**Foldable camera quadcopter drone: product brief**

**Who and why**
- For first-time pilots and older children who want live video from the air and a drone that fits in a coat pocket or school bag.
- We are a consumer brand and have it made under contract, 200,000 a year. It sells as a cheap product, so cost decides wherever function allows.

**What it must do**
- Fly for 15 minutes on one charge.
- Full thrust of at least 1.5 times the weight, to recover from gusts.
- Send 1280 x 720 video to a phone. The pilot can turn the view from level to straight down in flight.
- Hold its place indoors without satellite reception.
- Notice obstacles ahead, behind and on both sides. The sensing unit comes off by hand and cannot be refitted the wrong way round.
- Show by lights which way it faces.

**Size and mass**
- Folded, with everything fitted: at most 140 x 95 x 75 mm.
- Ready to fly: at most 160 g.

**Handling**
- Folds and opens by hand, without tools, and stays put in both states.
- With the drone open, a 10 N push forward or back at any motor does no damage.
- The battery is changed without tools. It charges from a 5 V USB supply within 2.5 hours, outside the drone.

**Environment**
- Indoors, and outdoors in calm, dry weather.

**Works with**
- Our 2.4 GHz handset, and phones over Wi-Fi.

**Open**
- Processes, materials and suppliers are the designer's choice.

The designer's answer:

**1. What the brief asks in numbers**

Frame coordinates: nose toward −y, z up, ground at z = −2.5 mm.

- The drawn pieces come to 153 g, before leads, solder, the boards' components and rotor guards, so I plan for the full 160 g. Each rotor then lifts 0.160 × 9.81 / 4 = 0.39 N in hover.
- Structure and hinges take 0.78 N of thrust per rotor, twice hover.
- The hard load is the hand. 10 N at a front motor, 76.5 mm from its hinge, is at most 765 N mm.

**2. Rotors larger than the pocket allows**

Rotors that stay inside 140 x 95 mm could be only 47 mm across. Ideal hover power goes with 1/diameter, so they would need about 2.5 times the power of a 116 mm rotor. I therefore choose 116 mm rotors on folding arms. Front and rear rotors on one side stand 131 mm apart, which leaves 15 mm between discs.

A rigid propeller of that size fails when folded. The front motor parks 38 mm behind the middle, so its blade would reach 96 mm back, and with the nose 76 mm forward the drone is 172 mm long. So each blade hinges on its own screw, 5.2 mm from the shaft. Spinning opens the blades, and they yield when they hit something.

**3. Two storeys of arms**

Folded arms overlap along the flanks. On one level they would lie side by side, and two more 18 mm motor cups would take the width from 85 to about 121 mm. Instead the rear hinges sit 20.1 mm below the front ones. Rear arms fold forward through 112°, then front arms fold rearward through 105° above them. The price is a fixed order: blades, rear arms, front arms.

The low rear arms need no legs. The drone stands on legs under the front motors and on two feet under the rear hinges.

**4. A hinge that neither droops nor rattles**

- Each arm ends in an 11.6 mm barrel. Its hub turns on a 4.1 mm post with 0.16 mm of play, and a screw ties the post's tip to the deck or shell below.
- That play alone would let the motor nod. A 4 x 1.5 O-ring, squeezed to 1.15 mm, presses the barrel onto its seat with an estimated 20 N. At 5.6 mm radius this resists about 110 N mm; thrust gives 0.78 × 76.5 = 60 N mm. Squeezed rubber takes a set, so the ring must still press with 60 / 5.6 = 11 N after ageing, which is to be measured.
- An acetal leaf drops its V nose into a notch at each end of the fold. Riding on the barrel it bends 0.6 mm over a 19 mm span and pushes with about 7.7 N. On 45° flanks at 5.8 mm radius that holds about 45 to 50 N mm.
- The motor's three leads rise through a curved slot beside the hub, so they twist instead of being pinched.

**5. Stops for the 10 N push**

The ends of the frame's windows stop the arms. At the front the wall bears about 9 mm from the hinge, so it sees 765 / 9 = 85 N. At the rear it ends only 5 mm out, and 740 / 5 gives about 150 N. A gusset backs the front stop. An angle rib boxes in the rear one, and a pad ties that rib to the pivot.

The stops work one way only. Pushed the other way, an arm leaves its detent far below 10 N and folds, and a front arm's leg then meets the open rear blades and arm. Whether that does damage isn't shown yet.

**6. Motors, cell and flight time**

- Bought 1503 outrunners of 4,000 rpm/V drive the blades directly. They give 2.4 mN m per ampere, so the 4.4 mN m of hover takes 1.8 A in the windings and the 7 mN m peak 2.9 A, against a 3.5 A peak rating. In hover the battery gives less than that, since the controllers step its voltage down. There are no gears to weigh or break.
- Thrust rises roughly with torque, so full thrust is about 7 / 4.4 = 1.59 times the weight.
- At an estimated 23 W from 3.7 V the drone draws 6.2 A. Fifteen minutes take 1.55 Ah, 86% of an 1,800 mAh cell. At the 14 A peak the cell gives 7.8 C of its rated 15 C.
- Firmware alone would leave the rotors turning when the processor hangs. A watchdog chip on the flight board therefore enables all four motor drives for only about 50 ms after each pulse from the control loop. When the pulses stop, it cuts the drives by itself.

**7. A battery that slides out at the tail**

The heavy cell, centred 14 mm behind the rotors' middle, lies in a welded case 13.6 mm high and 27.8 mm wide, wider at its tail end. It runs on rails in a walled tunnel, with leads kept behind the walls. Two sprung latches hold it, and a 20 A blade connector mates as it goes home. The case holds its own protection and a 1 A USB charger.

Without a lamp above the battery the drone would be dark from behind. A blue PC guide fills a notch in the tail wall and brings the light 21 mm from an LED on the flight board's rear edge, so the top shell needs no leads.

**8. Camera, and how it holds still**

- The front camera sits in a head between two cheeks, with a 2 g servo inside the head. A 6 g head with its weight 10 mm off the axis needs 0.6 mN m; the servo is rated 7. Travel is from 10° above level to straight down.
- A second camera looks down through the belly for position, and a barometer under foam gives height.
- One bought video module serves both cameras.

**9. Obstacle sensing in a plug-in turret**

Sensors in the flanks would look into the arms and rotors. On the back they see over the body. Four infrared emitters fire in turn and one receiver in a roof dome hears the echoes: five devices where four separate pairs need eight. Two tongues locate the turret, two snap hooks hold it, and a 1.2 mm rib in the socket meets a slot in only one tongue, so it goes home one way round.

**10. Making it at 200,000 a year**

- Shells, arms, covers and housings: injection-moulded ABS, mostly with 1.1 mm walls. Tooling is spread over the volume, and bosses, ducts and hinge seats come free.
- Blades: moulded PA6, tough when struck, in two hands.
- Detent leaves: acetal, which springs and slides.
- Lenses and light guides: PC. The flank guides share a mould but are dyed red for the left and green for the right; in one colour, a side view would not tell which way the nose points. Turret window and eyes: PC dyed black but clear to infrared.
- Blade screws: cold-headed steel, nickel-plated, thread rolled.
- Boards: etched FR4, 0.8 mm. Foam pieces: die cut.
- Bought: motors, servo, cameras, video module, cell, connectors, watchdog chip, O-rings and the other screws.

**11. Assembly and service**

1. Screw each motor into its arm, lay the leads in the channel and close the cover.
2. Build the nose with its lights, the camera head in its yoke, the turret and the battery.
3. Fit flank lights (red on the left), nose and camera to the frame. Push on the rear O-rings and arms, then screw on the lower shell, which already holds its camera, the video module and the rear detent leaves.
4. Press in the front detent leaves, bring the lower plugs up through the deck, screw down the flight board, set the front arms and solder the motor leads on top. On clockwise rotors the outer two leads change places, so all controllers run one program.
5. Glue the tail's light guide into the top shell, put the shell on with the front O-rings and close it from below.
6. Screw on the blades with thread locker, plug in the turret and slide in the battery.

A blade is changed with one screw. A motor needs the body opened, its arm's cover taken off and its leads unsoldered.

**12. Check against the brief**

| Target | Verdict |
|---|---|
| Folded 140 x 95 x 75 mm | Met without rotor guards: 123 x 85 x 67 mm, turret fitted, camera level |
| 160 g | At risk, and to be weighed with rotor guards on: the drawn pieces come to 153 g, which leaves 160 − 153 = 7 g for leads, solder, the boards' components and four guards |
| 15 minutes | To be tested with rotor guards on; by estimate 86% of the cell at 160 g |
| Thrust 1.5 times weight | To be tested with rotor guards on; 1.59 estimated at 160 g |
| 1280 x 720 video | The camera is rated for it; the link is to be tested |
| View level to straight down | Met: −10° to 90° |
| Holds place; sees obstacles | To be tested, guards fitted, since the front ones reach into the turret's side beams |
| Sensing unit off by hand, one way round | Keyed: met; release force to be tested |
| Lights show heading | Met by layout, with a colour for each of the four sides: white headlights in front, five red dots on the left, five green ones on the right, a blue bar at the tail. How far they carry in daylight is to be tested |
| Folds by hand, stays put | To be tested, with the O-ring's force |
| 10 N at a motor | To be tested in both directions; the rear stops are the weak spot, and the stress that 150 N causes in their wall, rib and hinge post has to be worked out first |
| Battery without tools | Met by layout: the latches' barbs catch by 0.6 mm, and fingers can press them in by 1.15 mm. How many changes their roots last is to be tested |
| USB charge in 2.5 h | About 2 h at 1 A; to be proved on samples |
| Calm, dry weather | To be tested in flight; the belly vents are open, so no rain |
| 2.4 GHz handset, Wi-Fi phone | To be tested |
| Cheap | Not costed; moulds, bought parts and assembly must be priced for 200,000 a year before release |

What I can't accept, with children flying, and what must change before release:

- Missed: the rotors have no guards, and the front discs pass about 3.5 mm from the headlight pods, seen from above. Each needs a clip-on guard, and the model doesn't have them. Their shape beside the pods, their clips and their mass have to be worked out. All four must fit into what leads, solder and the boards' components leave of the 7 g, so weight may first have to come off elsewhere. They come off for folding, so the buyer must say whether they may travel beside the folded drone.

While the processor runs, stopping the motors is still left to firmware, and only pulling the battery isolates them. The power key must therefore also shut the motor drives by wire, which the circuit doesn't do yet. That the watchdog cuts all four drives is to be tested by halting the processor with the blades off.

design.py (build123d, millimetres) builds the pieces and their assembly, and ends with product, the parts list, where each made piece names the folder of its shop programs. Its other words: bodies: what moves as one, the first standing still; joins: how the copies of a body hold; joints: a tree, each at 0 in the pose drawn; after: joints that move first; holds_by: the pair that keeps a setting, or hand, or load; stops: copies that meet at the end of a range; cables: drawn only; order: each copy with the way it comes from, and how far; show: about six seconds of the product at work; comes_out: pulls right out; bends: pressed aside as the other moves; limbs: a latch, tab or flap that bends as part of its piece; yearly: how many are made in a year; spec: the ratings, loads, sizes and flows of such a product; drives: what moves each axis; tools: tool points with their payload; balances: it walks, flies, swims or balances. Part 1 of 3:

FILE: design.py
import functools
import math
from bisect import bisect
from itertools import accumulate

from build123d import *

# The nose points to -y and the aircraft's left side is +x. The fuselage's pieces share one origin, midway between the rotors and FLOOR above the ground.

FLOOR = 2.5

WALL = 1.1
RIB = 1
DRAFT = 0.7
PLAY = 0.12  # a side, where moulded pieces run on each other
PRESS, GLUE = 0.04, 0.15  # across: too large for a keyed seat, and too small for a glued one
PCB = 0.8

# Thread-forming screws: thread, pilot hole, clearance hole, boss, well for the head
BIG, BIG_PILOT, BIG_CLEAR, BIG_BOSS, BIG_WELL = 1.7, 1.35, 1.9, 3.8, 3.7
SMALL, SMALL_PILOT, SMALL_CLEAR, SMALL_BOSS, SMALL_WELL = 1.4, 1.1, 1.6, 3, 3.1
SUNK_HEAD = 2.4

# Arms: hinge, length to the motor, angle when open, fold, and the height of the hinge barrel's underside
FRONT_HINGE, FRONT_LENGTH, FRONT_OPEN, FRONT_FOLD, FRONT_LEVEL = (22.5, -38), 76.5, -21, 105, 28.5
REAR_HINGE, REAR_LENGTH, REAR_OPEN, REAR_FOLD, REAR_LEVEL = (23, 31), 74, 28, -112, 8.4
# Beams of the left arms, from the hinge out: x, y0, y1, z0, z1
FRONT_BEAM = [(0, -5.2, 5.2, 0, 6.4), (11, -6.2, 5.2, 0, 6.4), (18, -6.9, 3, 0, 6.4), (26, -6.9, 2.4, -2, 9), (61, -5.1, 3.2, 0, 10.5), (70, -4.7, 3.4, 0, 10.8)]
REAR_BEAM = [(0, -5.2, 5.2, 0, 6.4), (22, -5, 5, 0, 6.4), (31, -4.7, 4.7, -2.2, 8.6), (67.5, -4.1, 4.1, -2.2, 8.6)]
FRONT_CUP, REAR_CUP = -1, -3.4  # underside of the motor cup
FRONT_SLOT, REAR_SLOT = (51, -1.3), (48, 0)
SLOT_LENGTH, SLOT_WIDTH = 20, 1.8
CUP_D, CUP_H, CUP_FLOOR = 18.2, 9, 6
LEG_TURN = -20  # the leg stands on the forward side of its cup
BARREL_D, BARREL_H, BARREL_BORE = 11.6, 6.4, 8.8
# An arm's hub turns on a post of the upper cheek, which a screw draws into the spigot of the lower one; heights count from the barrel's underside
PIVOT_D, PIVOT_FOOT, PIVOT_BOSS, HUB_D, HUB_TOP, SPIGOT_H, HINGE_PLAY = 4.1, 0.5, 7, 6.6, 8.6, 1.3, 0.16
RING, RING_GAP = (4, 1.5), 1.15  # an O-ring on the post seats the barrel with 20 N, against 110 mN m of tilt, and brakes the fold with 45
PIVOT_ROOT, HUB_FOOT = HUB_TOP + RING_GAP, SPIGOT_H + 0.2
LEAD_SLOT, LEAD_STEP = 53, 13  # the motor's leads rise beside the hub, so far round from the beam and from each other
COVER_T, COVER_SCREWS = WALL, (15, -13)  # the screws stand so far from the hinge and from the motor
# Detent: a leaf beside each barrel, whose V nose drops into a notch at both ends of the fold and holds with 50 mN m
LEAF_AT, LEAF_T, LEAF_H, LEAF_SPAN, NOSE_TIP, NOTCH, PRELOAD = 6.4, 1.2, 4.7, 19, 0.4, 0.35, 0.25
KNOB_D, CRUSH = 1.7, 0.1  # the leaf's ends are crush ribs, which rock in their slots
GUSSET_AT, GUSSET_TURN, GUSSET_LENGTH, GUSSET_TOP = (8.6, -6.2), 210, 11, 34  # braces a front arm's open stop against its ledge; it starts so far along and across the open arm
BRACE_AT, BRACE_LEG, BRACE_PLAY = 18.3, 6.3, 0.3  # an angle rib boxes in the wall behind a rear arm's open stop: x of its corner, legs, gap to the barrel

# Motor 1503 and rotor
BELL_D, BELL_BOTTOM, BELL_TOP, BELL_PLATE, BELL_BORE = 17, 3.3, 9.5, 2, 16.3
STATOR_D, STATOR_H, STATOR_AT, TEETH, POLES, AIR_GAP = 15, 3, 3.5, 9, 12, 0.15
BASE_D, BASE_T, TUBE_D, TUBE_H, SHAFT_D, BEARING_D, BEARING_H = 14, 2, 5.4, 7, 1.5, 4, 1.2
MOTOR_SCREWS, MOTOR_THREAD, MOTOR_LEADS = [(0, 4.8), (0, -4.8)], 1.6, (-4.6, 0)
BLADE_PIN, BLADE_THREAD, BLADE_PITCH = 5.2, 1.6, 0.35  # from the shaft to each blade's hinge, and its screw's thread
BOSS_D, BOSS_NECK, BOSS_H, BLADE_LIFT = 5.6, 5.3, 5.05, 0.1  # the blade has this play above and below
SHOULDER_D, SHOULDER_H, PIN_HEAD_D, PIN_HEAD_H, PIN_THREAD_H = 2.8, 4.3, 4.1, 0.9, 2
# Blade: distance from its hinge, leading edge, trailing edge, height of the chord's middle, pitch angle, thickness
BLADE = [(2, 1.7, -1.7, 3.5, 6, 1.4), (6, 3.4, -3.8, 3.4, 17, 1.3), (13, 5.6, -6.4, 3.1, 19, 1.2), (23, 6.6, -7.2, 2.8, 16, 1.1), (34, 6, -6.4, 2.4, 13, 1), (44.5, 4.3, -4.7, 1.9, 11, 0.9), (53, 1.8, -3.1, 1.5, 9, 0.8)]

# Fuselage
HALF = 19  # half width at the waist
NOSE_SEAM, FRAME_FRONT, FLANK_END, TAIL = -55.5, -46, 43, 44.3
BELLY, PAN_SEAM, EAR_TOP, DECK, SHOULDER_SEAM = 3.8, 8.2, 20, 28.4, 35.3
# Top shell: y, height of the crown, x and z of the crease, x and z of the hem
BACK = [(-57, 38.3, 15.5, 37.8, 19, 35.3), (-45, 39.3, 15.5, 38.2, 19, 35.3), (-30, 41.6, 15.5, 39, 19, 35.3), (-14, 43, 15.3, 40.3, 19, 32.2), (5, 43.8, 15, 41, 19, 29.8), (20, 43.2, 14.7, 41, 18.4, 26.6), (33, 42, 14.3, 40.6, 17.3, 23), (45, 40.6, 13.9, 39.6, 16.2, 20.6)]
BACK_END = [(-40, -80), (40, -80), (40, 40.2), (0, 43.6, 230), (-40, 40.2)]  # bowed, and raked by TAIL_RAKE
TAIL_RAKE = 7
SEAM = [(-70, SHOULDER_SEAM), (-18.5, SHOULDER_SEAM), (-13, 32.1), (5, 29.8), (20, 26.6), (33, 23), (60, 18.2)]  # between top shell and frame
FLANK = [(20.4, -5), (16.5, FLANK_END)]  # the flanks draw in behind the waist
EAR = [(17, 12.5), (28.8, 20.5, 4), (29.9, 33.5, 5), (18, TAIL, 1.5)]  # over each rear hinge
GILLS, GILL_LENGTH, GILL_FLOOR, GILL_TOP, GILL_DEEP = [(25.4, 3.6), (31.6, 2.4), (37.8, 1)], 5.3, 33.4, 39.7, 1.6  # y of the lower rear corner, and forward lean
SHOULDER_PANEL, SHOULDER_VENT = [(16.8, -46.4, 1), (27.9, -47, 1), (27.6, -38, 20), (24.5, -28, 20), (20, -21, 3), (16.8, -20.5, 1)], (22.6, -48.8, 8.6, 1.4)
# Lofted bodies: y, x0, x1, z0, z1, fullness above and below (2 is an ellipse), height of the widest line
SHOULDER = [(-57, 11.9, 31.2, 26.4, 46.1, 2.1, 2, SHOULDER_SEAM), (-47, 11.4, 29.2, 26.3, 43.1, 2.1, 3.5, SHOULDER_SEAM), (-38, 11.4, 28.6, 26.4, 42, 2.2, 4.5, SHOULDER_SEAM), (-28, 11.4, 25.6, 26.6, 41.2, 2.2, 4.5, SHOULDER_SEAM), (-21, 11.4, 21.4, 26.8, 40, 2.2, 4, SHOULDER_SEAM), (-16, 11.4, 16.6, 27, 38.6, 2.2, 4, SHOULDER_SEAM)]
TOWER, DECK_SCREW, TAIL_SCREW, NOSE_SCREW = (11.5, -40), (4.4, 22.8), (11.8, 39), (8, 35)
DECK_END, DECK_CUP, TAIL_WELL, TOWER_TOP = 27.5, 1.7, 7, DECK - 2 * WALL
SCREW_LUG = (4.4, 1.8, 36.8)  # on the bulkhead, round each nose screw: width, thickness, top
FOOT_D, VENTS = 7.4, (7, 2.6, 1.3, -12, 8)  # belly vents: count, pitch, width, from and to y
YOKE_AT, YOKE_T, YOKE_HALF = -44.9, 1.2, 17.3  # the camera yoke's back plate
YOKE_FORK, YOKE_CRUSH = 5.6, 0.28  # the towers' screws clamp its two forks to the deck, and crush ribs wedge its foot

# Lights
LAMP, LAMP_FACE = (36.6, 23.9), -70.7  # z and x of a headlight's axis, y of its face
POD = [(-68.6, 23.9, 36.6, 8.4), (-62, 22.8, 36.3, 9.2), (NOSE_SEAM, 21.4, 36.1, 9.6)]  # y, x and z of the middle, radius
BROW = [(NOSE_SEAM, 30.6), (-61.4, 34, 1.6), (-61.4, 37.9, 1.9), (NOSE_SEAM, 38.3)]
NOSE_LUGS, NOSE_LUG = [(90, 8.35, 7.4), (-30, 8.15, 7.8), (-90, 7.6, 7.4)], (2.4, 1.2, 2.5)  # reach from each pod into its shoulder: angle, radius at root and tip; width, thickness, length
VALLEY = 3  # blend between the pods and the back
LAMP_BORE, LAMP_SEAT, BEZEL_BORE, BEZEL_SPIGOT = 14.5, -63.6, 12.4, 2
FACETS, FACET_AT = 12, 3.8  # round the dome of a headlight's lens
LAMP_FLAT = 5.8  # from the axis to the flat that keeps a headlight's board from turning
DOTS, DOT_D, DOT_Z = [-10, -5, 0, 5, 10], 2.4, 20.5
GUIDE_AT, GUIDE_T, GUIDE_GAP, GUIDE_LENGTH, GUIDE_H, GUIDE_PIN, GUIDE_PIN_D = 17.55, 1, 0.9, 24.6, 5.6, 7.5, 1.2
TAIL_LIGHT = (3, 34, 19.4, 38.4)  # the tail's light guide: width, top, and y of its inner end and of its flange

# Camera head and its cheeks
TILT = (-63.5, 15.3)  # y and z of the axis
FACE, FACE_T, HEAD_BACK = -75.6, 1, 14.1  # the back of the head is round about the axis
HEAD = [(-76, -10.6, 10.6, 6.9, 23.6, 4.5, 4.5, TILT[1]), (-70, -11, 11, 5.7, 25, 4.5, 4.5, TILT[1]), (-63, -11, 11, 5.1, 25.7, 5, 5, TILT[1]), (-56, -11, 11, 6.2, 24.4, 5, 5, TILT[1]), (-48.5, -10.8, 10.8, 8.4, 22.2, 5, 5, TILT[1])]
LENS, LENS_D, RECESS, RECESS_DEEP = (17.4, -2.2), 6, (9, 21.4, -8, 3.2), 1.5
HEAD_PINS, PIN_D = [(7.6, -71), (-7.9, -54)], 1.5
SERVO, SPLINE_D, SPLINE_FLATS, SPLINE_H = (-5.2, 7.8, -4.1, 11.9, 4.1), 3.9, 2.9, 3  # 2 g servo about the axis: x0, x1, y0, y1, half height
RIBBON, RIBBON_T, RIBBON_SLOT = 6, 0.3, (-66.5, 12.8)  # the camera's flat lead, and where its slot in the head begins and ends: y, z
CHEEK = [(-46.2, 5), (-72.5, 5, 9.8), (-72.5, 25.2, 9.8), (-46.2, 25.2)]
CHEEK_IN, CHEEK_OUT, CHEEK_ROUND = 12.8, 21.6, 5.5
TRUNNION_D, CHEEK_PINS, CHEEK_PIN_D = 6.6, [(-50.5, 9.5), (-50.5, 20.7)], 2
SERVO_WAY = (-16.3, -12.9, 3.2)  # passes the servo's plug through the yoke: x0, x1, half height

# Obstacle turret
TURRET_MID, TURRET_FRONT, TURRET_BACK, TURRET_EYE, TURRET_TOP = 53.8, -46.7, -12.5, -25, 64
TURRET = [(-48, -13.1, 13.1, 48.4, 58.9, 3, 3, TURRET_MID), (-36, -14.2, 14.2, 47.7, 59.8, 3, 3, TURRET_MID), (-26, -14.7, 14.7, 47.4, 60.2, 3, 3, TURRET_MID), (-18, -13.4, 13.4, 47.8, 59.6, 3, 3, TURRET_MID), (-11.5, -11, 11, 48.8, 58.4, 3, 3, TURRET_MID)]
TURRET_PANEL = [(6, -45.5), (7.6, -29, 40), (6.6, -13.6)]
EYE_D, EYE_LENGTH, EMITTER_D, DETECTOR_D = 5.2, 3.6, 3, 5
DETECTOR_BACK = (1.3, 2.7, 62.2)  # the shoulder behind the detector's dome: half width, reach, top
BAFFLE = [(6, -29.4, 1.5), (6, -25.5, 2), (2.2, -20.9, 2)]  # shuts the detector off from the emitters, from roof to board
NECK, NECK_FOOT, PLUG = (-8, 8, -31, -22, 1), 41.2, (-6.2, 6.2, -30.7, -23.7, 0.8)
HOOK_W, HOOK_BARB, HOOK_AT, HOOK_TIP = 3, 0.36, 35.1, 33.7  # two hooks hold the turret in with 6 N, and let go on their ramps
TONGUE, TONGUE_PLAY = (4, 1.7, 0.9), 0.08  # two tongues in the shell's sleeve find the socket and bear side loads: half width and thickness of the middle, thickness of the ends
POLARISER, POLARISER_TOP, POLARISER_PLAY = 1.2, 40, 0.2  # a square rib in the sleeve and a slot in the rear tongue let the turret in one way round only
TURRET_BOARD, TURRET_BOARD_Z, TURRET_SCREWS = (-9.5, 9.5, -42, -16.5, 1.5), 50.2, [(-5.5, -37), (5.5, -19.3)]
HEADER_AT, HEADER_PINS, HEADER_PITCH = -27.2, 7, 1.27
KEY_AT, KEY_D, KEY_TOP, KEY_SEAT, KEY_TRAVEL, KEY_PLAY = (0, -2), 6, 44, 42.2, 0.2, 0.2
SWITCH_W, SWITCH_BODY, SWITCH_H, STEM_D, STEM_GRIP = 4.5, 3, 7, 2.5, 3  # TL3305C, on whose stem the key is pressed
KEY_FLOAT = 0.3  # between the key's flange and its seat, so that closing the shell never presses the switch

# Battery
PACK_HALF, PACK_FRONT, PACK_BACK, PACK_BOTTOM, PACK_SEAM, PACK_TOP = 13.9, -31, 46, 13.5, 21, 27.1
PACK_END, PACK_CHAMFER, CHARGE_LIGHT, CHARGE_LIGHT_D = 16.5, 0.6, (6.8, -27), 1.6
BAY, BAY_WALL, SHELF_AT = PACK_HALF + 0.25, 1.15, DECK_END + 1.3  # the battery's tunnel: a wall on each side, and from its end to the mouth a shelf
RAIL, RAIL_END, ROOF_END, RAMP, RAMP_ANGLE = 12, 32.4, 33.5, 1.5, 30  # its two rails and its roof, which end in ramps
RAMP_LENGTH = RAMP / math.tan(math.radians(RAMP_ANGLE))
LEAD_WAY, PLUG_WAY = (-18, 2), (12, -12, -4)  # a slot through the deck behind each wall, and the keyhole that passes the plugs: x, y0, y1
LATCH_ROOT, LATCH_GAP, LATCH_T, LATCH_H, BARB, LATCH_PLAY = 31.5, 1.15, 1.8, 5, 0.6, 0.3
CELL, CELL_AT, TAPE, TAPE_T = (25, 60, 10), 14, (18, 45), 0.5  # 102560, 1800 mAh
CELL_PADS, TAB = [(-9.6, -19.5), (9.6, -19.5)], (4, 3.6, 0.25)  # plus, minus; the tabs' width, soldered length and thickness
THERMISTOR, THERMISTOR_AT, THERMISTOR_PADS = (3.6, 5, 0.5), -11, [(-1.4, -26.3), (0.3, -26.3)]  # lies on the cell
PACK_BOARD, PACK_BOARD_Z, CONTACT_AT, CONTACT_PITCH, USB_AT = (-12.5, 12.5, -29.7, -17, 0.8), 17.6, -6.6, 4, 6
POWER_AT, CHIMNEY_FOOT = -34, 18  # the battery plug hangs in a chimney of the frame, which bears its push and pull
POWER_PLUG = (CONTACT_AT - 4.5, CONTACT_AT + 4.5, POWER_AT - 1.6, POWER_AT + 1.6)

# Boards and their sockets
BOARD_Z, BOARD = 31.4, [(13, -37, 1), (13, -28.2, 1), (14.5, -26.7, 1), (14.5, 19, 1.5)]
BOARD_SCREWS = [(12, -19.6), (-12, -19.6), (12, 6), (-12, 6)]
FRONT_PADS, REAR_PADS, PAD_PITCH = (12.3, -25), (9.4, 16.8), 1.6
SOCKETS = {"left headlight": (2, 6.4, -33.6, 0), "right headlight": (2, 0.4, -33.6, 0), "left flank": (2, 7, 0, 90), "right flank": (2, -7, 0, -90), "servo": (3, -6.5, -14.5, -90), "video": (4, 6.5, -14.5, 90)}  # JST SH: poles, x, y, turn
BAROMETER, FOAM, AERIAL, WATCHDOG_AT = (0, 6), (5, 5, 3), (0, 14.5), (0, -10)  # behind the aerial's foot sits the tail's LED
VIDEO, VIDEO_Z, VIDEO_SCREWS, FLOW_AT, MODULE = (-10.5, 10.5, -16, 14, 1), 8.4, [(-8, -13.5), (8, 11.5)], (0, 31), 8
VIDEO_POWER = 5.5

ALONG_X = Plane(origin=(0, 0, 0), x_dir=(0, 1, 0), z_dir=(1, 0, 0))  # outlines in y and z
ALONG_Y = Plane(origin=(0, 0, 0), x_dir=(0, 0, 1), z_dir=(0, 1, 0))  # outlines in z and x
SIDES = (1, -1)


def tan(degrees):
    return math.tan(math.radians(degrees))


def polar(r, degrees, about=(0, 0)):
    return about[0] + r * math.cos(math.radians(degrees)), about[1] + r * math.sin(math.radians(degrees))


def both(half):
    """A symmetric outline from its left half."""
    return [*half, *((-p[0], *p[1:]) for p in half[::-1] if p[0])]


def oblong(x0, x1, y0, y1, r=0):
    return [(x0, y0, r), (x1, y0, r), (x1, y1, r), (x0, y1, r)]


def inset(points, by):
    """The outline moved inward. A point is x, y and perhaps a corner radius."""
    corners = [Vector(p[0], p[1]) for p in points]
    hand = math.copysign(1, sum(a.cross(b).Z for a, b in zip(corners, corners[1:] + corners[:1])))
    out = []
    for k, p in enumerate(points):
        a, b = (corners[k] - corners[k - 1]).normalized(), (corners[(k + 1) % len(points)] - corners[k]).normalized()
        q = corners[k] + Vector(-a.Y - b.Y, a.X + b.X) * (hand * by / (1 + a.dot(b)))
        out.append((q.X, q.Y, max(p[2] - by * math.copysign(1, hand * a.cross(b).Z), 0.2) if len(p) > 2 and p[2] else 0))
    return out


def outline(points, z=0.0):
    corners, ends = [Vector(p[0], p[1], z) for p in points], []
    for k, (p, c) in enumerate(zip(points, corners)):
        a, b, r = (corners[k - 1] - c).normalized(), (corners[(k + 1) % len(points)] - c).normalized(), p[2] if len(p) > 2 else 0
        half = math.radians(a.get_angle(b)) / 2
        ends.append((c + a * (r / math.tan(half)), c + (a + b).normalized() * (r / math.sin(half) - r), c + b * (r / math.tan(half))) if r else (c,))
    edges = []
    for here, after in zip(ends, ends[1:] + ends[:1]):
        edges += [Edge.make_three_point_arc(*here)] if len(here) > 1 else []
        edges.append(Edge.make_line(here[-1], after[0]))
    return Wire(edges)


def prism(points, z0, z1, draft=DRAFT, on=Plane.XY):
    """The outline at z0, drawn out to z1; its walls lean in by the draft on the way."""
    if not draft:
        return Solid.extrude(Face(on * outline(points, z0)), on.z_dir * (z1 - z0))
    return Solid.make_loft([on * outline(points, z0), on * outline(inset(points, abs(z1 - z0) * tan(draft)), z1)], ruled=True)


def block(x0, x1, y0, y1, z0, z1, draft=0.0):
    return prism(oblong(x0, x1, y0, y1), z0, z1, draft)


def post(at, d, z0, z1, draft=DRAFT, on=Plane.XY):
    """A round boss or hole of diameter d at z0, narrowing by the draft toward z1."""
    base, high = Plane(on.from_local_coords((at[0], at[1], z0)), on.x_dir, on.z_dir * math.copysign(1, z1 - z0)), abs(z1 - z0)
    return Solid.make_cone(d / 2, d / 2 - high * tan(draft), high, base) if draft else Solid.make_cylinder(d / 2, high, base)


def pilot(at, d, z0, z1, on=Plane.XY):
    """The cored hole of a thread-forming screw, open at z0."""
    return post(at, d + 0.05, z0, z1, 0.6, on)


def pair(solid):
    return [solid, solid.mirror(Plane.YZ)]


def merged(*solids):
    return solids[0].fuse(*solids[1:])


def between(rows, x):
    """The row at x, on straight lines through the given ones."""
    a, b = next((a, b) for a, b in zip(rows, rows[1:]) if x <= b[0] or b is rows[-1])
    return tuple(u + (v - u) * (x - a[0]) / (b[0] - a[0]) for u, v in zip(a, b))


def smooth(rows, count):
    """Rows at even steps, on curves that pass through the given ones and never overshoot them."""
    rates = [[(v - u) / (b[0] - a[0]) for u, v in zip(a, b)] for a, b in zip(rows, rows[1:])]
    slopes = [rates[0], *([2 * p * q / (p + q) if p * q > 0 else 0 for p, q in zip(a, b)] for a, b in zip(rates, rates[1:])), rates[-1]]
    out = []
    for i in range(count):
        s = rows[0][0] + (rows[-1][0] - rows[0][0]) * i / (count - 1)
        k = min(max(bisect([r[0] for r in rows], s) - 1, 0), len(rows) - 2)
        h = rows[k + 1][0] - rows[k][0]
        t = (s - rows[k][0]) / h
        out.append([(1 + 2 * t) * (1 - t) ** 2 * a + t * (1 - t) ** 2 * h * p + t * t * (3 - 2 * t) * b + t * t * (t - 1) * h * q for a, b, p, q in zip(rows[k], rows[k + 1], slopes[k], slopes[k + 1])])
    return out


def arch(y, x0, x1, mid, high, power):
    """Half a section across y: x0 to x1 wide at height mid, and high above it (below, if negative), with draft."""
    x, half, lean = (x0 + x1) / 2, (x1 - x0) / 2, abs(high) * tan(2)
    turns = [k * math.pi / 200 for k in range(201)]
    rise = [abs(math.sin(t)) ** (2 / power) if 0 < k < 200 else 0 for k, t in enumerate(turns)]
    fine = [Vector(x + (half - lean * r) * math.copysign(abs(math.cos(t)) ** (2 / power), math.cos(t)), y, mid + high * r) for t, r in zip(turns, rise)]
    run = [0, *accumulate((b - a).length for a, b in zip(fine, fine[1:]))]
    spots = [(bisect(run, s := run[-1] * k / 14) - 1, s) for k in range(1, 14)]
    points = [fine[0], *(fine[i] + (fine[i + 1] - fine[i]) * ((s - run[i]) / (run[i + 1] - run[i])) for i, s in spots), fine[-1]]
    ways = [Vector(-lean, 0, way * high).normalized() * (run[-1] / 14) for way in (1, -1)]
    return Wire([Edge.make_spline(points, ways, parameters=list(range(15)), scale=False), Edge.make_line(fine[-1], fine[0])])


def half_body(rows, side, wall=0.0, past=0.0):
    """The upper (side 1) or lower half of a smooth body along y. With a wall, the room in it, which reaches past the parting."""
    return Solid.make_loft([arch(y, x0 + wall, x1 - wall, mid - side * past, (z1 if side > 0 else z0) - mid + side * (past - wall), above if side > 0 else below)
                            for y, x0, x1, z0, z1, above, below, mid in smooth(rows, 9)])


def under_seam(lift=0.0):
    """All that lies below the seam between top shell and frame."""
    return prism([*((y, z + lift) for y, z in SEAM), (SEAM[-1][0], 0), (SEAM[0][0], 0)], -50, 50, 0, ALONG_X)


@functools.cache
def back(wall=0.0):
    """The crowned back with its two sloping facets, down past the seam and closed by the raked tail."""
    sections = []
    for y, crown, x, z, hem_x, hem_z in smooth(BACK, 12):
        slope, low = (hem_x - x) / (z - hem_z), hem_z - 1.5 - wall
        side = wall * math.hypot(1, slope)
        top, foot = x + slope * wall - side, x + slope * (z - low) - side
        sections.append(Wire([Edge.make_three_point_arc((top, y, z - wall), (0, y, crown - wall), (-top, y, z - wall)),
                              *Wire.make_polygon([(-top, y, z - wall), (-foot, y, low), (foot, y, low), (top, y, z - wall)], close=False).edges()]))
    tail = prism(inset(BACK_END, wall), 16, 48, TAIL_RAKE)
    return (Solid.make_loft(sections) & tail).solid()


def beam(rows, wall=0.0, below=0.0, bevel=0.7):
    """An arm's beam along x, with bevelled upper edges. With a wall, the channel in it."""
    sections = []
    for x, y0, y1, z0, z1 in rows:
        y0, y1, z1, lean = y0 + wall, y1 - wall, z1 - wall, (z1 - wall - z0) * tan(1)
        sections.append(Wire.make_polygon([(x, y, z) for y, z in ((y0 - below * tan(1), z0 - below), (y0 + lean, z1 - bevel), (y0 + lean + bevel, z1), (y1 - lean - bevel, z1), (y1 - lean, z1 - bevel), (y1 + below * tan(1), z0 - below))]))
    return Solid.make_loft(sections, ruled=True)


def aerofoil(x, lead, trail, z, pitch, thick, hand):
    """The upper and the lower line of a cambered blade section, each from the leading to the trailing edge."""
    chord, lines = lead - trail, []
    for face in SIDES:
        lines.append([Vector(x, hand * (lead - chord * t), z + chord * ((0.5 - t) * tan(pitch) + 0.05 * (4 * t * (1 - t) - 0.6)) + face * (0.22 + (thick / 2 - 0.22) * full))
                      for t, full in ((0, 0), (0.12, 0.7), (0.35, 1), (0.7, 0.7), (1, 0))])
    return lines


def blade_wing(hand):
    sections = []
    for row in smooth(BLADE, 14):
        upper, lower = aerofoil(*row, hand)
        sections.append(Wire([Edge.make_spline(upper, parameters=[0, 0.12, 0.35, 0.7, 1]), Edge.make_line(upper[-1], lower[-1]),
                              Edge.make_spline(lower[::-1], parameters=[0, 0.3, 0.65, 0.88, 1]), Edge.make_line(lower[0], upper[0])]))
    return Solid.make_loft(sections)


def swung(point, hinge, angle):
    """Where a point of a left arm lies in plan when the arm stands at that angle."""
    return polar(point[1], angle + 90, polar(point[0], angle, hinge))


def pivot(hinge, level):
    """The post that an arm turns on."""
    stem = post(hinge, PIVOT_D, level + PIVOT_ROOT, level + PIVOT_FOOT, 0.5)
    return stem.chamfer(0.3, None, stem.faces().sort_by(Axis.Z)[0].edges())


def spigot(hinge, level, low):
    """The lower cheek's pilot in a barrel."""
    stub = post(hinge, BARREL_BORE - HINGE_PLAY - 0.02, level + SPIGOT_H, low, -0.5)
    return stub.chamfer(0.5, None, stub.faces().sort_by(Axis.Z)[-1].edges())


def spigot_holes(hinge, level, low):
    """The socket of the post's tip, and under its floor the well of the pivot screw."""
    foot, tip = level + PIVOT_FOOT, PIVOT_D - 2 * (PIVOT_ROOT - PIVOT_FOOT) * tan(0.5)
    return [post(hinge, tip + 0.08, foot, level + SPIGOT_H, -0.5), post(hinge, BIG_CLEAR, foot, foot - WALL, 0), post(hinge, BIG_WELL, foot - WALL, low, -0.5)]


def leaf_seats(hinge, floor, level):
    """Two slotted posts that hold the ends of a detent leaf."""
    x, slot, seats = hinge[0] - LEAF_AT - LEAF_T / 2, (KNOB_D - CRUSH) / 2, []
    for way in SIDES:
        y0, y1, y2 = (hinge[1] + way * (LEAF_SPAN / 2 + d) for d in (-0.8, KNOB_D / 2 + 0.15, KNOB_D / 2 + 1.05))
        seat = block(x - slot - RIB, x + slot + RIB, y0, y2, level + 2.8, floor - 0.3, -DRAFT)
        seats.append(seat.cut(block(x - slot, x + slot, y0 - way, y1, level, level + 3)))
    return seats


@functools.cache
def top_room(wall):
    return merged(back(wall), *pair(half_body(SHOULDER, 1, wall, 1 + wall)))


def gills():
    """Three wedge-shaped scoops in the left facet of the tail."""
    scoops = []
    for y, lean in GILLS:
        _, _, x, z, hem_x, hem_z = between(BACK, y - GILL_LENGTH / 2)
        mouth = [(y, GILL_FLOOR), (y - lean, GILL_TOP), (y - lean - GILL_LENGTH - 1.2, GILL_TOP), (y - GILL_LENGTH, GILL_FLOOR)]
        floor = [(x + (hem_x - x) * (z - v) / (z - hem_z) - GILL_DEEP + 0.13 * (y - u), u, v) for u, v in mouth]
        scoops.append(Solid.make_loft([Wire.make_polygon(floor), ALONG_X * outline(inset(mouth, -0.15), HALF)], ruled=True))
    return scoops


def neck_seat():
    return prism(inset(oblong(*NECK), -PLAY), NECK_FOOT, 48, -DRAFT)


def battery_mouth():
    return block(-BAY - 0.1, BAY + 0.1, 36, 50, 15, DECK - WALL, DRAFT)


def valleys(part, reach):
    """The creases where the pods or shoulders rise from the back."""
    return [e for e in part.edges() if 11 < abs(e.center().X) < 17 and 36.5 < e.center().Z and e.center().Y < -17 and e.bounding_box().size.Y > reach and e.bounding_box().size.X < 6]


def top_openings():
    """What the cavity's steel forms through the top shell: turret socket, key hole and shoulder vents."""
    x, y, length, width = SHOULDER_VENT
    vent = prism(oblong(x - length / 2, x + length / 2, y - width / 2, y + width / 2, 0.6), SHOULDER_SEAM + 1, 48, -DRAFT)
    return [prism(oblong(*PLUG), HOOK_AT, NECK_FOOT + 1, -0.5), post(KEY_AT, KEY_D + 2 * KEY_PLAY, KEY_SEAT - 0.5, 48, 0), *pair(vent)]


@functools.cache
def make_top_shell():
    with BuildPart() as shell:
        add(back().cut(under_seam()))
        add(pair(half_body(SHOULDER, 1)))
        fillet(valleys(shell.part, 3), VALLEY)
        add(pair(half_body(SHOULDER, 1, -0.4, -0.5) & prism(SHOULDER_PANEL, SHOULDER_SEAM, 48)))  # raised panels on the shoulders
        add(prism(oblong(-50, 50, NOSE_SEAM, 60), SHOULDER_SEAM - 20, 60, 0), mode=Mode.INTERSECT)
        add(top_room(WALL), mode=Mode.SUBTRACT)
        inside = [post(FRONT_HINGE, PIVOT_BOSS, FRONT_LEVEL + PIVOT_ROOT, 46, -DRAFT),  # seat of the hinge's O-ring
                  block(11.5, 20, 14, 44, GILL_FLOOR - 1, 46, -DRAFT).cut(back(GILL_DEEP + 1).fuse(block(0, 13, 36, 50, 30, 38.5, 8))),  # backs the gills
                  block(HALF - 2.2, HALF - 1.3, -2, 4, 28.8, 36, -0.5)]  # tab inside the frame's flank
        for at, foot in ((TOWER, DECK), (DECK_SCREW, DECK + DECK_CUP)):  # screw bosses
            inside.append(post(at, BIG_BOSS, foot, 46, -DRAFT).cut(pilot(at, BIG_PILOT, foot, foot + 7.6)))
        inside = [s for solid in inside for s in pair(solid)]
        inside += [prism(inset(oblong(*NECK), -1), NECK_FOOT - 2.2, 46, -DRAFT), post(KEY_AT, KEY_D + 3, KEY_SEAT, 46)]
        add([solid & top_room(WALL / 2) for solid in inside])
        add([s & under_seam(0.4) for k, s in enumerate(inside) if 4 <= k < 8])
        add(prism(inset(oblong(*PLUG), -WALL), HOOK_AT, NECK_FOOT - 2, -0.5))  # sleeve of the turret's tongues, whose lower edge the hooks catch
        add(pair(pivot(FRONT_HINGE, FRONT_LEVEL)))
        add(pair(pilot(FRONT_HINGE, BIG_PILOT, FRONT_LEVEL + PIVOT_FOOT, FRONT_LEVEL + PIVOT_ROOT + 2)), mode=Mode.SUBTRACT)
        add(neck_seat(), mode=Mode.SUBTRACT)
        add(top_openings(), mode=Mode.SUBTRACT)
        add(block(-POLARISER / 2, POLARISER / 2, PLUG[3] - POLARISER, PLUG[3] + WALL / 2, HOOK_AT, POLARISER_TOP, 0.5))  # keys the turret
        add(post(KEY_AT, KEY_D + 2 * KEY_PLAY + 0.8, KEY_SEAT, KEY_SEAT + 0.5, 45), mode=Mode.SUBTRACT)  # leads the key in
        add([s for scoop in gills() for s in pair(scoop)], mode=Mode.SUBTRACT)
        add(battery_mouth(), mode=Mode.SUBTRACT)
        add(block(-TAIL_LIGHT[0] / 2, TAIL_LIGHT[0] / 2, 37, 50, DECK - WALL - 0.3, TAIL_LIGHT[1], DRAFT), mode=Mode.SUBTRACT)  # notch of the tail's light guide, open below, so that the mould needs no slide
    return shell.part


def hull(wall=0.0):
    """The frame's flanks. They widen upward at the waist and lean in above the ears."""
    waist = block(-HALF, HALF, FRAME_FRONT - 0.3, 60, SHOULDER_SEAM + 1, PAN_SEAM, 0.6)
    return waist & prism(both([(40, -60), (40, -6), *FLANK]), PAN_SEAM, SHOULDER_SEAM + 1, 0.6)


def front_window():
    """The slot that a front arm swings in. Its two ends are the arm's stops."""
    opened = [swung((x, between(FRONT_BEAM[:2], x)[1] - 0.03), FRONT_HINGE, FRONT_OPEN) for x in (-2, 30)]
    folded = [swung((x, between(FRONT_BEAM, x)[2] + 0.03), FRONT_HINGE, FRONT_OPEN + FRONT_FOLD) for x in (11.8, 11, 6)]
    return prism([*opened, (50, -16.5), (folded[0][0], -17), *folded], DECK, SHOULDER_SEAM + 2, -DRAFT)


def rear_window():
    """The slot that a rear arm swings in. Its two ends are the arm's stops."""
    opened = [swung((x, between(REAR_BEAM[:2], x)[2] + 0.03), REAR_HINGE, REAR_OPEN) for x in (0, 22)]
    folded = [swung((x, between(REAR_BEAM[:2], x)[1] - 0.03), REAR_HINGE, REAR_OPEN + REAR_FOLD) for x in (22, 0)]
    return prism([*opened, (45, 10), *folded], PAN_SEAM, REAR_LEVEL + BARREL_H + 0.2, DRAFT)


def front_stop():
    """The gusset behind the left front arm's open stop. It slopes down under the headlight's leads."""
    foot = DECK - 0.3
    side = prism([(-1, foot), (GUSSET_LENGTH, foot), (1, GUSSET_TOP), (-1, GUSSET_TOP)], -WALL, WALL, 0, Plane.XZ)
    web = block(-2, GUSSET_LENGTH + 1, -WALL / 2, WALL / 2, GUSSET_TOP + 0.5, foot - 0.5, -DRAFT) & side
    return (Pos(*swung(GUSSET_AT, FRONT_HINGE, FRONT_OPEN)) * Rot(0, 0, GUSSET_TURN) * web).cut(front_window()) & half_body(SHOULDER, -1, WALL / 2, 1)


def rear_stop():
    """The angle rib behind the left rear arm's open stop, the pad that ties it to the pivot, and the rib that ties the tail wall to its screw."""
    roof, x, y, (screw_x, screw_y) = EAR_TOP - WALL + 0.3, BRACE_AT, REAR_HINGE[1] + BARREL_D / 2 + BRACE_PLAY, TAIL_SCREW
    angle = [(x + u, y + v) for u, v in ((BRACE_LEG, 0), (0, 0), (0, BRACE_LEG), (WALL, BRACE_LEG - WALL), (WALL, WALL), (BRACE_LEG - WALL, WALL))]
    pad = [polar(BARREL_D / 2 + 0.2, 20, REAR_HINGE), *(polar(PIVOT_BOSS / 2 - 0.2, a, REAR_HINGE) for a in (-45, 170)), (x + WALL / 2, y + WALL / 2), (x + BRACE_LEG, y + WALL / 2)]
    return [prism(angle, roof, PAN_SEAM, 0.5).cut(rear_window()), prism(pad, roof, REAR_LEVEL + PIVOT_ROOT, 0.5),
            block(screw_x - RIB / 2, screw_x + RIB / 2, screw_y + BIG_BOSS / 2 - 0.4, FLANK_END + 0.5, PACK_BOTTOM - 1, PAN_SEAM, 0.5)]


def upper_room():
    """The frame's room above its deck."""
    plan = both([(17.6, NOSE_SEAM + WALL), (17.6, -47), (20, -47), (20, -32), (16.6, -32), (16.6, -24.5), (17.5, -22.5), (17.5, -17), (HALF - 1.2, -14), (HALF - 1.2, 14)])
    bowl = half_body(SHOULDER, -1, WALL, 1) & block(17, 40, -60, -40, DECK, 40, -DRAFT)
    return merged(prism(plan, DECK, SHOULDER_SEAM + 2, -DRAFT), *pair(bowl))


def bay_mouth():
    return [block(-BAY, BAY, DECK_END + 1, 50, PACK_BOTTOM - 0.1, 32, -0.5), block(-(reach := PACK_HALF + LATCH_GAP + LATCH_T + 0.15), reach, FLANK_END - 0.2, 50, PACK_BOTTOM - 0.1, 32, -0.5)]


def shelf_room():
    """The room over the tunnel's two shelves."""
    ends = [(11.5, HALF - 1.3), (FLANK_END - 1.2, FLANK[1][0] - 1.1)]
    return prism(both([between(ends, SHELF_AT)[::-1], ends[1][::-1]]), EAR_TOP, 32, -0.5)


def bay_wall(y0, y1, low):
    """A stretch of the tunnel's left wall, flared at its rear end."""
    return prism([(BAY, y0), (BAY + BAY_WALL, y0), (BAY + BAY_WALL, y1), (BAY + 0.5, y1), (BAY, y1 - 1.5)], DECK - WALL, low, 0.5)


def roof_line(z):
    """The tunnel's roof from the side, at height z before its ramp."""
    return [(DECK_END - 1, z), (ROOF_END, z), (ROOF_END + RAMP_LENGTH, z + RAMP)]


def chimney_rooms():
    """The battery plug's way down its chimney, and the slot for its blades."""
    reach = CONTACT_PITCH / 2 + 0.6
    return [prism(points, CHIMNEY_FOOT, DECK + 1, -0.5) for points in (inset(oblong(*POWER_PLUG), -0.1), oblong(CONTACT_AT - reach, CONTACT_AT + reach, POWER_AT, PACK_FRONT + 4.5))]


def nose_holes():
    return pair(post(NOSE_SCREW[::-1], SMALL_CLEAR, NOSE_SEAM - 2, NOSE_SEAM + SCREW_LUG[1] + 0.5, 0, ALONG_Y))


def dot_holes():
    return [post((y, DOT_Z), DOT_D, HALF - 2, HALF + 1, 0, ALONG_X) for y in DOTS]


@functools.cache
def make_frame():
    under, inner, light = DECK - WALL, HALF - 1.3, GUIDE_LENGTH / 2 + 1
    lug_x0, lug_x1, lug_back = NOSE_SCREW[0] - SCREW_LUG[0] / 2, NOSE_SCREW[0] + SCREW_LUG[0] / 2, NOSE_SEAM + SCREW_LUG[1]
    with BuildPart() as frame:
        add(hull() & under_seam())
        add(Solid.make_loft([outline(inset(both(EAR), by), z) for by, z in ((0.15, PAN_SEAM), (0, EAR_TOP - 0.7), (0.7, EAR_TOP))], ruled=True))
        add(pair(half_body(SHOULDER, -1) & block(0, 40, NOSE_SEAM, -17.5, SHOULDER_SEAM, 20, 0.5)))  # ledges under the front hinges
        add(prism(oblong(-17.8, 17.8, NOSE_SEAM, FRAME_FRONT + 1), SHOULDER_SEAM, under, 0.5))  # bulkhead behind the nose
        # the room below the deck, and behind it the open battery bay
        add(prism(both([(YOKE_HALF - 1, -47), (YOKE_HALF - 1, YOKE_AT - 0.25), (inner, YOKE_AT - 0.25), (inner, 13)]), PAN_SEAM, under, 0.5), mode=Mode.SUBTRACT)
        add(prism(both([(inner, 11.5), (FLANK[1][0] - 1.1, FLANK_END - 1.2)]), PAN_SEAM, 32, 0.5), mode=Mode.SUBTRACT)
        add(prism(both([(17, 14), (27.7, 21.2, 3), (28.7, 33, 4), (17.9, FLANK_END)]), PAN_SEAM, EAR_TOP - WALL, 0.5), mode=Mode.SUBTRACT)
        add(pair(block(BAY - 0.5, FLANK[1][0] + 0.3, SHELF_AT, FLANK_END - 0.8, EAR_TOP - WALL, EAR_TOP)))
        add([upper_room(), *pair(front_window()), *pair(rear_window()), *bay_mouth(), shelf_room()], mode=Mode.SUBTRACT)
        add(block(-BAY - BAY_WALL, BAY + BAY_WALL, 9, DECK_END, under, DECK))
        add(prism([*roof_line(under), *roof_line(DECK)[::-1]], -RAIL - RIB, RAIL + RIB, 0, ALONG_X))
        add(prism(inset(oblong(*POWER_PLUG), -1.2), under, CHIMNEY_FOOT, 0.5))
        add(block(-BAY, BAY, TAIL_SCREW[1] - 2.5, FLANK_END + 0.5, PACK_BOTTOM - 0.1 - WALL, PACK_BOTTOM - 0.1))  # sill
        for solid in (block(YOKE_HALF - 1, inner + 0.5, YOKE_AT + YOKE_T + 0.25, YOKE_AT + YOKE_T + 1.15, PAN_SEAM + 1, under + 0.3, -0.5),  # groove of the camera yoke
                      bay_wall(PACK_FRONT, -light, PACK_BOTTOM), bay_wall(light, DECK_END, PACK_BOTTOM),
                      bay_wall(PLUG_WAY[2] + 0.5, light + 2, DOT_Z + FLANK_BOARD_H / 2 + 0.3),  # over the window that the flank light goes in by
                      block(lug_x0, lug_x1, NOSE_SEAM + 0.5, lug_back, SHOULDER_SEAM, DECK - 0.3, -0.5), block(lug_x0, lug_x1, NOSE_SEAM, lug_back, SHOULDER_SEAM, SCREW_LUG[2], 0.5),
                      spigot(FRONT_HINGE, FRONT_LEVEL, DECK - 0.3),
                      post(FRONT_HINGE, BARREL_D - 0.4, DECK - 0.3, FRONT_LEVEL, 0),  # the barrel turns on this land
                      post(REAR_HINGE, PIVOT_BOSS, REAR_LEVEL + PIVOT_ROOT, EAR_TOP - 0.6, -DRAFT), pivot(REAR_HINGE, REAR_LEVEL),
                      *leaf_seats(FRONT_HINGE, DECK, FRONT_LEVEL),
                      front_stop(), *rear_stop(),
                      post(DECK_SCREW, BIG_WELL + 1.9, DECK - 0.3, DECK + DECK_CUP),
                      post(TAIL_SCREW, BIG_BOSS, TAIL_WELL, PACK_BOTTOM - 0.6, -DRAFT)):
            add(pair(solid))
        add([post(at, SMALL_BOSS + 0.3, DECK - 0.3, BOARD_Z) for at in BOARD_SCREWS])
        add([pilot(at, SMALL_PILOT, BOARD_Z, under - 0.1) for at in BOARD_SCREWS], mode=Mode.SUBTRACT)
        for solid in (post(TOWER, BIG_CLEAR, under - 1, DECK + 1, 0), post(DECK_SCREW, BIG_CLEAR, under, DECK + 3, 0), post(DECK_SCREW, BIG_WELL, under - 1, DECK + DECK_CUP - WALL, 0),
                      pilot(TAIL_SCREW, BIG_PILOT, TAIL_WELL, PACK_BOTTOM - 0.9), *dot_holes(),
                      *spigot_holes(FRONT_HINGE, FRONT_LEVEL, EAR_TOP), pilot(REAR_HINGE, BIG_PILOT, REAR_LEVEL + PIVOT_FOOT, EAR_TOP - WALL - 0.1),
                      prism(oblong(BAY + BAY_WALL + 0.1, inner - 0.3, *LEAD_WAY, 0.5), under, DECK + 1, 2), prism(oblong(PLUG_WAY[0], inner - 0.3, *PLUG_WAY[1:], 0.5), under, DECK + 1, 2)):
            add(pair(solid), mode=Mode.SUBTRACT)
        add([*nose_holes(), *chimney_rooms()], mode=Mode.SUBTRACT)
        add([prism(oblong(-9, 9, y0, y1, 2), under - 1, DECK + 1, 0) for y0, y1 in ((-22, -8), (-4, 12))], mode=Mode.SUBTRACT)  # air to the flight board
    return frame.part


PAN = both([(HALF - 0.3, FRAME_FRONT), (HALF - 0.3, 13.9), (28.65, 20.6, 3.9), (29.75, 33.4, 4.9), (17.95, TAIL - 0.15, 3)])
PAN_SLOPE, PAN_LAND = 30, 0.7


def pan_wells():
    """The screw wells that open in the belly."""
    return [*pair(post(TOWER, BIG_WELL + 0.4, BELLY - 0.5, TOWER_TOP - WALL, 0.5)), *pair(post(TAIL_SCREW, BIG_WELL, BELLY - 0.5, TAIL_WELL - WALL, 0))]


def battery_rail(y0, y1):
    """A stretch of the left rail, level from y0 to y1 and then a ramp."""
    top = PACK_BOTTOM - 0.1
    ramp = prism([(y1, top), (y1 + 2 * RAMP_LENGTH, top - 2 * RAMP), (y1 + 2 * RAMP_LENGTH, top + 1), (y1, top + 1)], 0, HALF, 0, ALONG_X)
    return block(RAIL, RAIL + RIB, y0, y1 + RAMP_LENGTH, top, BELLY + WALL - 0.3, -0.5).cut(ramp)


@functools.cache
def make_lower_shell():
    floor, rail = BELLY + WALL, PACK_BOTTOM - 0.1
    count, pitch, width, y0, y1 = VENTS
    with BuildPart() as pan:
        add([prism(PAN, PAN_SEAM, PAN_SEAM - PAN_LAND, 0), prism(PAN, PAN_SEAM - PAN_LAND, BELLY, PAN_SLOPE)])
        add(prism(inset(PAN, 1), PAN_SEAM, floor, PAN_SLOPE), mode=Mode.SUBTRACT)
        within = prism(inset(PAN, -0.2), REAR_LEVEL + 0.5, floor - 0.3, PAN_SLOPE)
        seat = [Pos(*REAR_HINGE) * Rot(0, 0, a) * block(3.6, BARREL_D / 2 - 0.2, -RIB / 2, RIB / 2, REAR_LEVEL, floor - 0.3, -DRAFT) & within for a in range(25, 360, 60)]  # the barrel turns on these ribs
        tie = Pos(*REAR_HINGE) * Rot(0, 0, 145) * block(5, math.dist(REAR_HINGE, TAIL_SCREW) - 2.3, -RIB / 2, RIB / 2, PAN_SEAM - 0.1, floor - 0.3, -DRAFT)  # to the tail screw
        add(block(2.3 - TAIL_SCREW[0], TAIL_SCREW[0] - 2.3, TAIL_SCREW[1] - RIB / 2, TAIL_SCREW[1] + RIB / 2, PAN_SEAM + 1.5, floor - 0.3, -DRAFT))
        beyond_pan = block(0, 40, 0, 50, 0, PAN_SEAM).cut(within)
        for solid in (post(TOWER, BIG_WELL + 2.5, floor - 0.3, TOWER_TOP, 0.5), post(TAIL_SCREW, BIG_WELL + 2, floor - 0.3, TAIL_WELL),
                      battery_rail(PACK_FRONT - 1, -27), battery_rail(-12, RAIL_END), block(RAIL, RAIL + RIB, TOWER[1] + 2.4, PACK_FRONT - 0.03, rail + 2.5, floor - 0.3, -0.6),  # the battery's stop, which the tower backs
                      spigot(REAR_HINGE, REAR_LEVEL, floor - 0.3), *seat, tie,
                      post(REAR_HINGE, FOOT_D, BELLY + 0.3, -FLOOR, 7), *(slotted.cut(beyond_pan) for slotted in leaf_seats(REAR_HINGE, floor, REAR_LEVEL)),
                      *(block(HALF - 2.35, HALF - 1.4, y, y + 6, PAN_SEAM + 1.2, 6.1, -0.5) for y in (-30, 2))):  # tabs inside the frame's flank
            add(pair(solid))
        add([post(at, SMALL_BOSS + 0.3, floor - 0.3, VIDEO_Z) for at in VIDEO_SCREWS])
        with BuildSketch(Plane.XY.offset(floor)):  # pocket of the downward camera
            with Locations(FLOW_AT):
                Rectangle(MODULE + 2.1, MODULE + 2.1)
                Rectangle(MODULE + 0.2, MODULE + 0.2, mode=Mode.SUBTRACT)
        extrude(amount=2.6)
        add([*pan_wells(), *(s for hole in spigot_holes(REAR_HINGE, REAR_LEVEL, -FLOOR) for s in pair(hole))], mode=Mode.SUBTRACT)
        add([*pair(post(TOWER, BIG_CLEAR, TOWER_TOP - 2, DECK, 0)), *pair(post(TAIL_SCREW, BIG_CLEAR, floor, TAIL_WELL + 1, 0)), *(post(at, SMALL_PILOT, VIDEO_Z, floor - 0.3, 0) for at in VIDEO_SCREWS)], mode=Mode.SUBTRACT)
        with BuildSketch(Plane.XY.offset(BELLY)):
            with Locations((0, (y0 + y1) / 2 - 1)):
                with GridLocations(pitch, 0, count, 1):
                    Rectangle(width, y1 - y0)
            with Locations(FLOW_AT):
                Circle(LENS_D / 2 + 0.1)
            with Locations(DECK_SCREW, (-DECK_SCREW[0], DECK_SCREW[1])):  # the driver reaches the deck's screws through the empty bay
                Circle(BIG_WELL / 2 + 0.2)
        extrude(amount=WALL, mode=Mode.SUBTRACT)
    return pan.part


def ring_y(y, x, z, r):
    return Wire.make_circle(r, Plane((x, y, z), x_dir=(0, 0, -1), z_dir=(0, 1, 0)))


def nose_rooms():
    """What the rear core forms: the back of each pod, and three pockets in the brow between two screw webs."""
    y, x, z, r = POD[-1]
    pod = Solid.make_loft([ring_y(LAMP_SEAT + WALL, x + 0.6, z + 0.2, r - 2.1), ring_y(y, x, z, r - WALL)], ruled=True)
    pocket = lambda x0, x1: Solid.make_loft([ALONG_Y * outline(oblong(z0, z1, x0 + by, x1 - by), at) for at, z0, z1, by in ((y, 31.9, 37.1, 0), (-60, 34.5, 36.7, 0.1))], ruled=True)
    web = NOSE_SCREW[0] - SMALL_BOSS / 2
    return [*pair(pod), pocket(-web, web), *pair(pocket(web + SMALL_BOSS, 16)), *pair(pilot(NOSE_SCREW[::-1], SMALL_PILOT, y, y - 4.8, ALONG_Y))]


def nose_lug(angle, root, tip):
    """A rib along the inside of the left pod, which runs on past the seam."""
    (y, x, z, r), (width, thick, length) = POD[-1], NOSE_LUG
    side = [(LAMP_SEAT + WALL / 2, tip - thick - 0.15), (y + length, tip - thick), (y + length, tip), (y, root), (y, r - WALL / 2), (LAMP_SEAT + WALL / 2, r - WALL)]
    rib = prism(side, -width, width, 0, ALONG_X) & prism(oblong(0, r + 1, -width / 2, width / 2), LAMP_SEAT, y + length + 1, 0.5, ALONG_Y)
    return Pos(x, 0, z) * Rot(0, 90 - angle, 0) * rib


@functools.cache
def make_nose():
    with BuildPart() as nose:
        add(pair(Solid.make_loft([ring_y(*row) for row in POD])))
        add(prism(BROW, -20, 20, 0, ALONG_X))
        fillet(nose.edges().filter_by(lambda e: 11 < abs(e.center().X) < 17 and e.bounding_box().min.Y > BROW[1][0] - 0.6 and e.center().Y < NOSE_SEAM - 0.2), VALLEY)
        add(nose_rooms(), mode=Mode.SUBTRACT)
        add([s for lug in NOSE_LUGS for s in pair(nose_lug(*lug))])
        add(pair(post(LAMP, LAMP_BORE, POD[0][0] - 1, POD[0][0] + BEZEL_SPIGOT, 0, ALONG_Y)), mode=Mode.SUBTRACT)
        flat = block(LAMP[1] - 6, LAMP[1] + 6, LAMP_SEAT - PCB + 0.1, LAMP_SEAT + 1, LAMP[0] + LAMP_FLAT + 0.1, LAMP[0] + LAMP_BORE)
        add(pair(post(LAMP, LAMP_BORE, POD[0][0] + BEZEL_SPIGOT, LAMP_SEAT, 1.5, ALONG_Y).cut(flat)), mode=Mode.SUBTRACT)
        add(pair(post((LAMP[0] - 0.3, LAMP[1] - 0.7), 10.1, LAMP_SEAT - 1, LAMP_SEAT + 2, 3, ALONG_Y)), mode=Mode.SUBTRACT)
    return nose.part


BEZEL_H = POD[0][0] - LAMP_FACE


def make_headlight_bezel():
    rim, bore, spigot = POD[0][3] - 0.05, BEZEL_BORE / 2, (LAMP_BORE - GLUE) / 2
    with BuildPart() as bezel:
        with BuildSketch(Plane.XZ):
            Polygon((bore + 0.05, -BEZEL_SPIGOT), (spigot - 0.3, -BEZEL_SPIGOT), (spigot, 0.3 - BEZEL_SPIGOT), (spigot, 0), (rim, 0), (rim - 0.15, BEZEL_H - 0.5), (rim - 0.6, BEZEL_H), (bore + 0.9, BEZEL_H), (bore, BEZEL_H - 0.8), align=None)
        revolve(axis=Axis.Z)
    return bezel.part

LENS_FOOT = POD[0][0] - LAMP_SEAT + PCB  # the lens stands on the light board


def make_headlight_lens():
    r, flange, top = BEZEL_BORE / 2 - 0.05, LAMP_BORE / 2 - 0.15, BEZEL_H - 0.6
    with BuildPart() as lens:
        with BuildSketch(Plane.XZ):
            with BuildLine():
                Polyline((0, top - 1.3), (r - 1.2, top - 1.3), (r - 1.1, LENS_FOOT), (flange, LENS_FOOT), (flange, -BEZEL_SPIGOT), (r, -BEZEL_SPIGOT), (r - 0.05, top), (4.9, top), (4.5, top - 0.3), (4.1, top), (3.5, top), (3.1, top - 0.2))
                RadiusArc((3.1, top - 0.2), (0.5, top + 0.5), -7.2)
                Polyline((0.5, top + 0.5), (0, top + 0.5), (0, top - 1.3))
            make_face()
        revolve(axis=Axis.Z)
        with BuildSketch(Plane.XY.offset(top)):
            with PolarLocations(FACET_AT, FACETS):
                Rectangle(1.2, 1)
        extrude(amount=-0.35, taper=20, mode=Mode.SUBTRACT)
    return lens.part


LAMP_PADS = [(-0.8, -3.2), (0.8, -3.2)]


def make_headlight_board():
    with BuildPart() as board:
        with BuildSketch():
            Circle(LAMP_BORE / 2 - 0.2)
            split(bisect_by=Plane.XZ.offset(-LAMP_FLAT))
        extrude(amount=PCB)
    return board.part


def flank_light_guide():
    with BuildPart() as guide:  # only its five dots show
        with BuildSketch():
            RectangleRounded(GUIDE_LENGTH, GUIDE_H, 1)
        extrude(amount=-GUIDE_T)
        with BuildSketch():
            with Locations(*((y, 0) for y in DOTS)):
                Circle((DOT_D - GLUE) / 2)
        extrude(amount=HALF - GUIDE_AT)
        chamfer(guide.edges().group_by(Axis.Z)[-1], 0.25)
        for d, length in ((GUIDE_PIN_D + 0.8, GUIDE_GAP), (GUIDE_PIN_D - GLUE, GUIDE_GAP + PCB + 0.2)):
            with BuildSketch(Plane.XY.offset(-GUIDE_T)):
                with GridLocations(2 * GUIDE_PIN, 0, 2, 1):
                    Circle(d / 2)
            extrude(amount=-length)
    return guide.part


def make_left_light_guide():
    return flank_light_guide()


def make_right_light_guide():
    return flank_light_guide()


def make_tail_light_guide():
    width, top, front, flange = TAIL_LIGHT
    half, low, high = (width - GLUE) / 2, DECK - WALL + 0.1, top - GLUE / 2
    with BuildPart() as guide:  # only its upright end shows, flush with the tail
        add(block(-half, half, flange, 50, low, high, DRAFT) & back())
        add(block(-half - RIB, half + RIB, flange, 50, low, high) & back(WALL + GLUE / 2))  # glued to the inside of the wall
        add(block(-half, half, front, flange + 0.5, BOARD_Z + PCB / 2, high))  # reaches forward to the LED
    return guide.part


FLANK_PADS, FLANK_BOARD_H = [(-0.8, 2.6), (0.8, 2.6)], 7.6


def make_flank_light_board():
    with BuildPart() as board:
        with BuildSketch():
            RectangleRounded(GUIDE_LENGTH, FLANK_BOARD_H, 1)
            with GridLocations(2 * GUIDE_PIN, 0, 2, 1):
                Circle(GUIDE_PIN_D / 2, mode=Mode.SUBTRACT)
        extrude(amount=PCB)
    return board.part


def make_power_key():
    stem, top = (z - KEY_SEAT + KEY_FLOAT for z in (BOARD_Z + PCB + SWITCH_H, KEY_TOP))
    foot, bore, r = stem - STEM_GRIP, (STEM_D - PRESS) / 2, KEY_D / 2
    with BuildPart() as key:  # only its cap shows
        with BuildSketch(Plane.XZ):
            Polygon((0, top - WALL), (0.75, top - WALL), (0.8, stem), (bore, stem), (bore, foot + 0.3), (bore + 0.3, foot), (bore + 1, foot), (bore + 1.1, -RIB),
                    (r + 0.8, -RIB), (r + 0.8, 0), (r, 0), (r, top - 0.3), (r - 0.4, top), (0, top), align=None)
        revolve(axis=Axis.Z)
    return key.part


FRONT = dict(rows=FRONT_BEAM, length=FRONT_LENGTH, cup=FRONT_CUP, slot=FRONT_SLOT, hinge=FRONT_HINGE, level=FRONT_LEVEL, angle=FRONT_OPEN, fold=FRONT_FOLD, lanes=(0.75, -0.2), hand=1)
REAR = dict(rows=REAR_BEAM, length=REAR_LENGTH, cup=REAR_CUP, slot=REAR_SLOT, hinge=REAR_HINGE, level=REAR_LEVEL, angle=REAR_OPEN, fold=REAR_FOLD, lanes=(1.65, 0.9), hand=-1)


def cover_screws(arm):
    """x, y and z of the two screws of an arm's cover; they leave the other side of the channel to the leads."""
    return [(x, (row := between(arm["rows"], x))[1] + WALL + 1.9, row[3]) for x in (COVER_SCREWS[0], arm["length"] + COVER_SCREWS[1])]


def leg_outline(inner, outer, half, z):
    return Pos(FRONT_LENGTH, 0) * Rot(0, 0, LEG_TURN) * outline([(inner, -half, 0.5), (outer - 0.27 * half, -half, 0.8), (outer + 0.1, 0, half), (outer - 0.27 * half, half, 0.8), (inner, half, 0.5)], z)


def leg():
    return Solid.make_loft([leg_outline(4.8, 8.9, 4.5, FRONT_CUP + CUP_FLOOR - 0.5), leg_outline(5, 8.8, 4.3, FRONT_CUP), leg_outline(5.4, 8.45, 2.7, -FRONT_LEVEL - FLOOR)], ruled=True)


def arm_room(arm, less=0.0):
    """The channel, the barrel's bore with the slot for the leads, and the space under the motor, all open below."""
    motor, ceiling, bore = (arm["length"], 0), arm["cup"] + CUP_FLOOR - WALL + less, BARREL_BORE + 0.02 + 2 * less
    channel = beam([between(arm["rows"], 1), *arm["rows"][1:]], WALL - less, 2).cut(post(motor, CUP_D + 2.4 - 2 * less, ceiling, 14, -DRAFT))
    fan = [(0, 0), *(polar(BARREL_BORE, arm["hand"] * (LEAD_SLOT + turn)) for turn in (-2 * LEAD_STEP, 2.3 * LEAD_STEP))]
    barrel = post((0, 0), bore, -1, BARREL_H, 0.5).cut(post((0, 0), BARREL_D, BARREL_H - WALL + less, BARREL_H, 0).cut(prism(inset(fan, -less), 0, BARREL_H + 1, 0.5)))
    return merged(channel, barrel, post(motor, CUP_D - 2.1 + 2 * less, arm["cup"] - 1, ceiling))
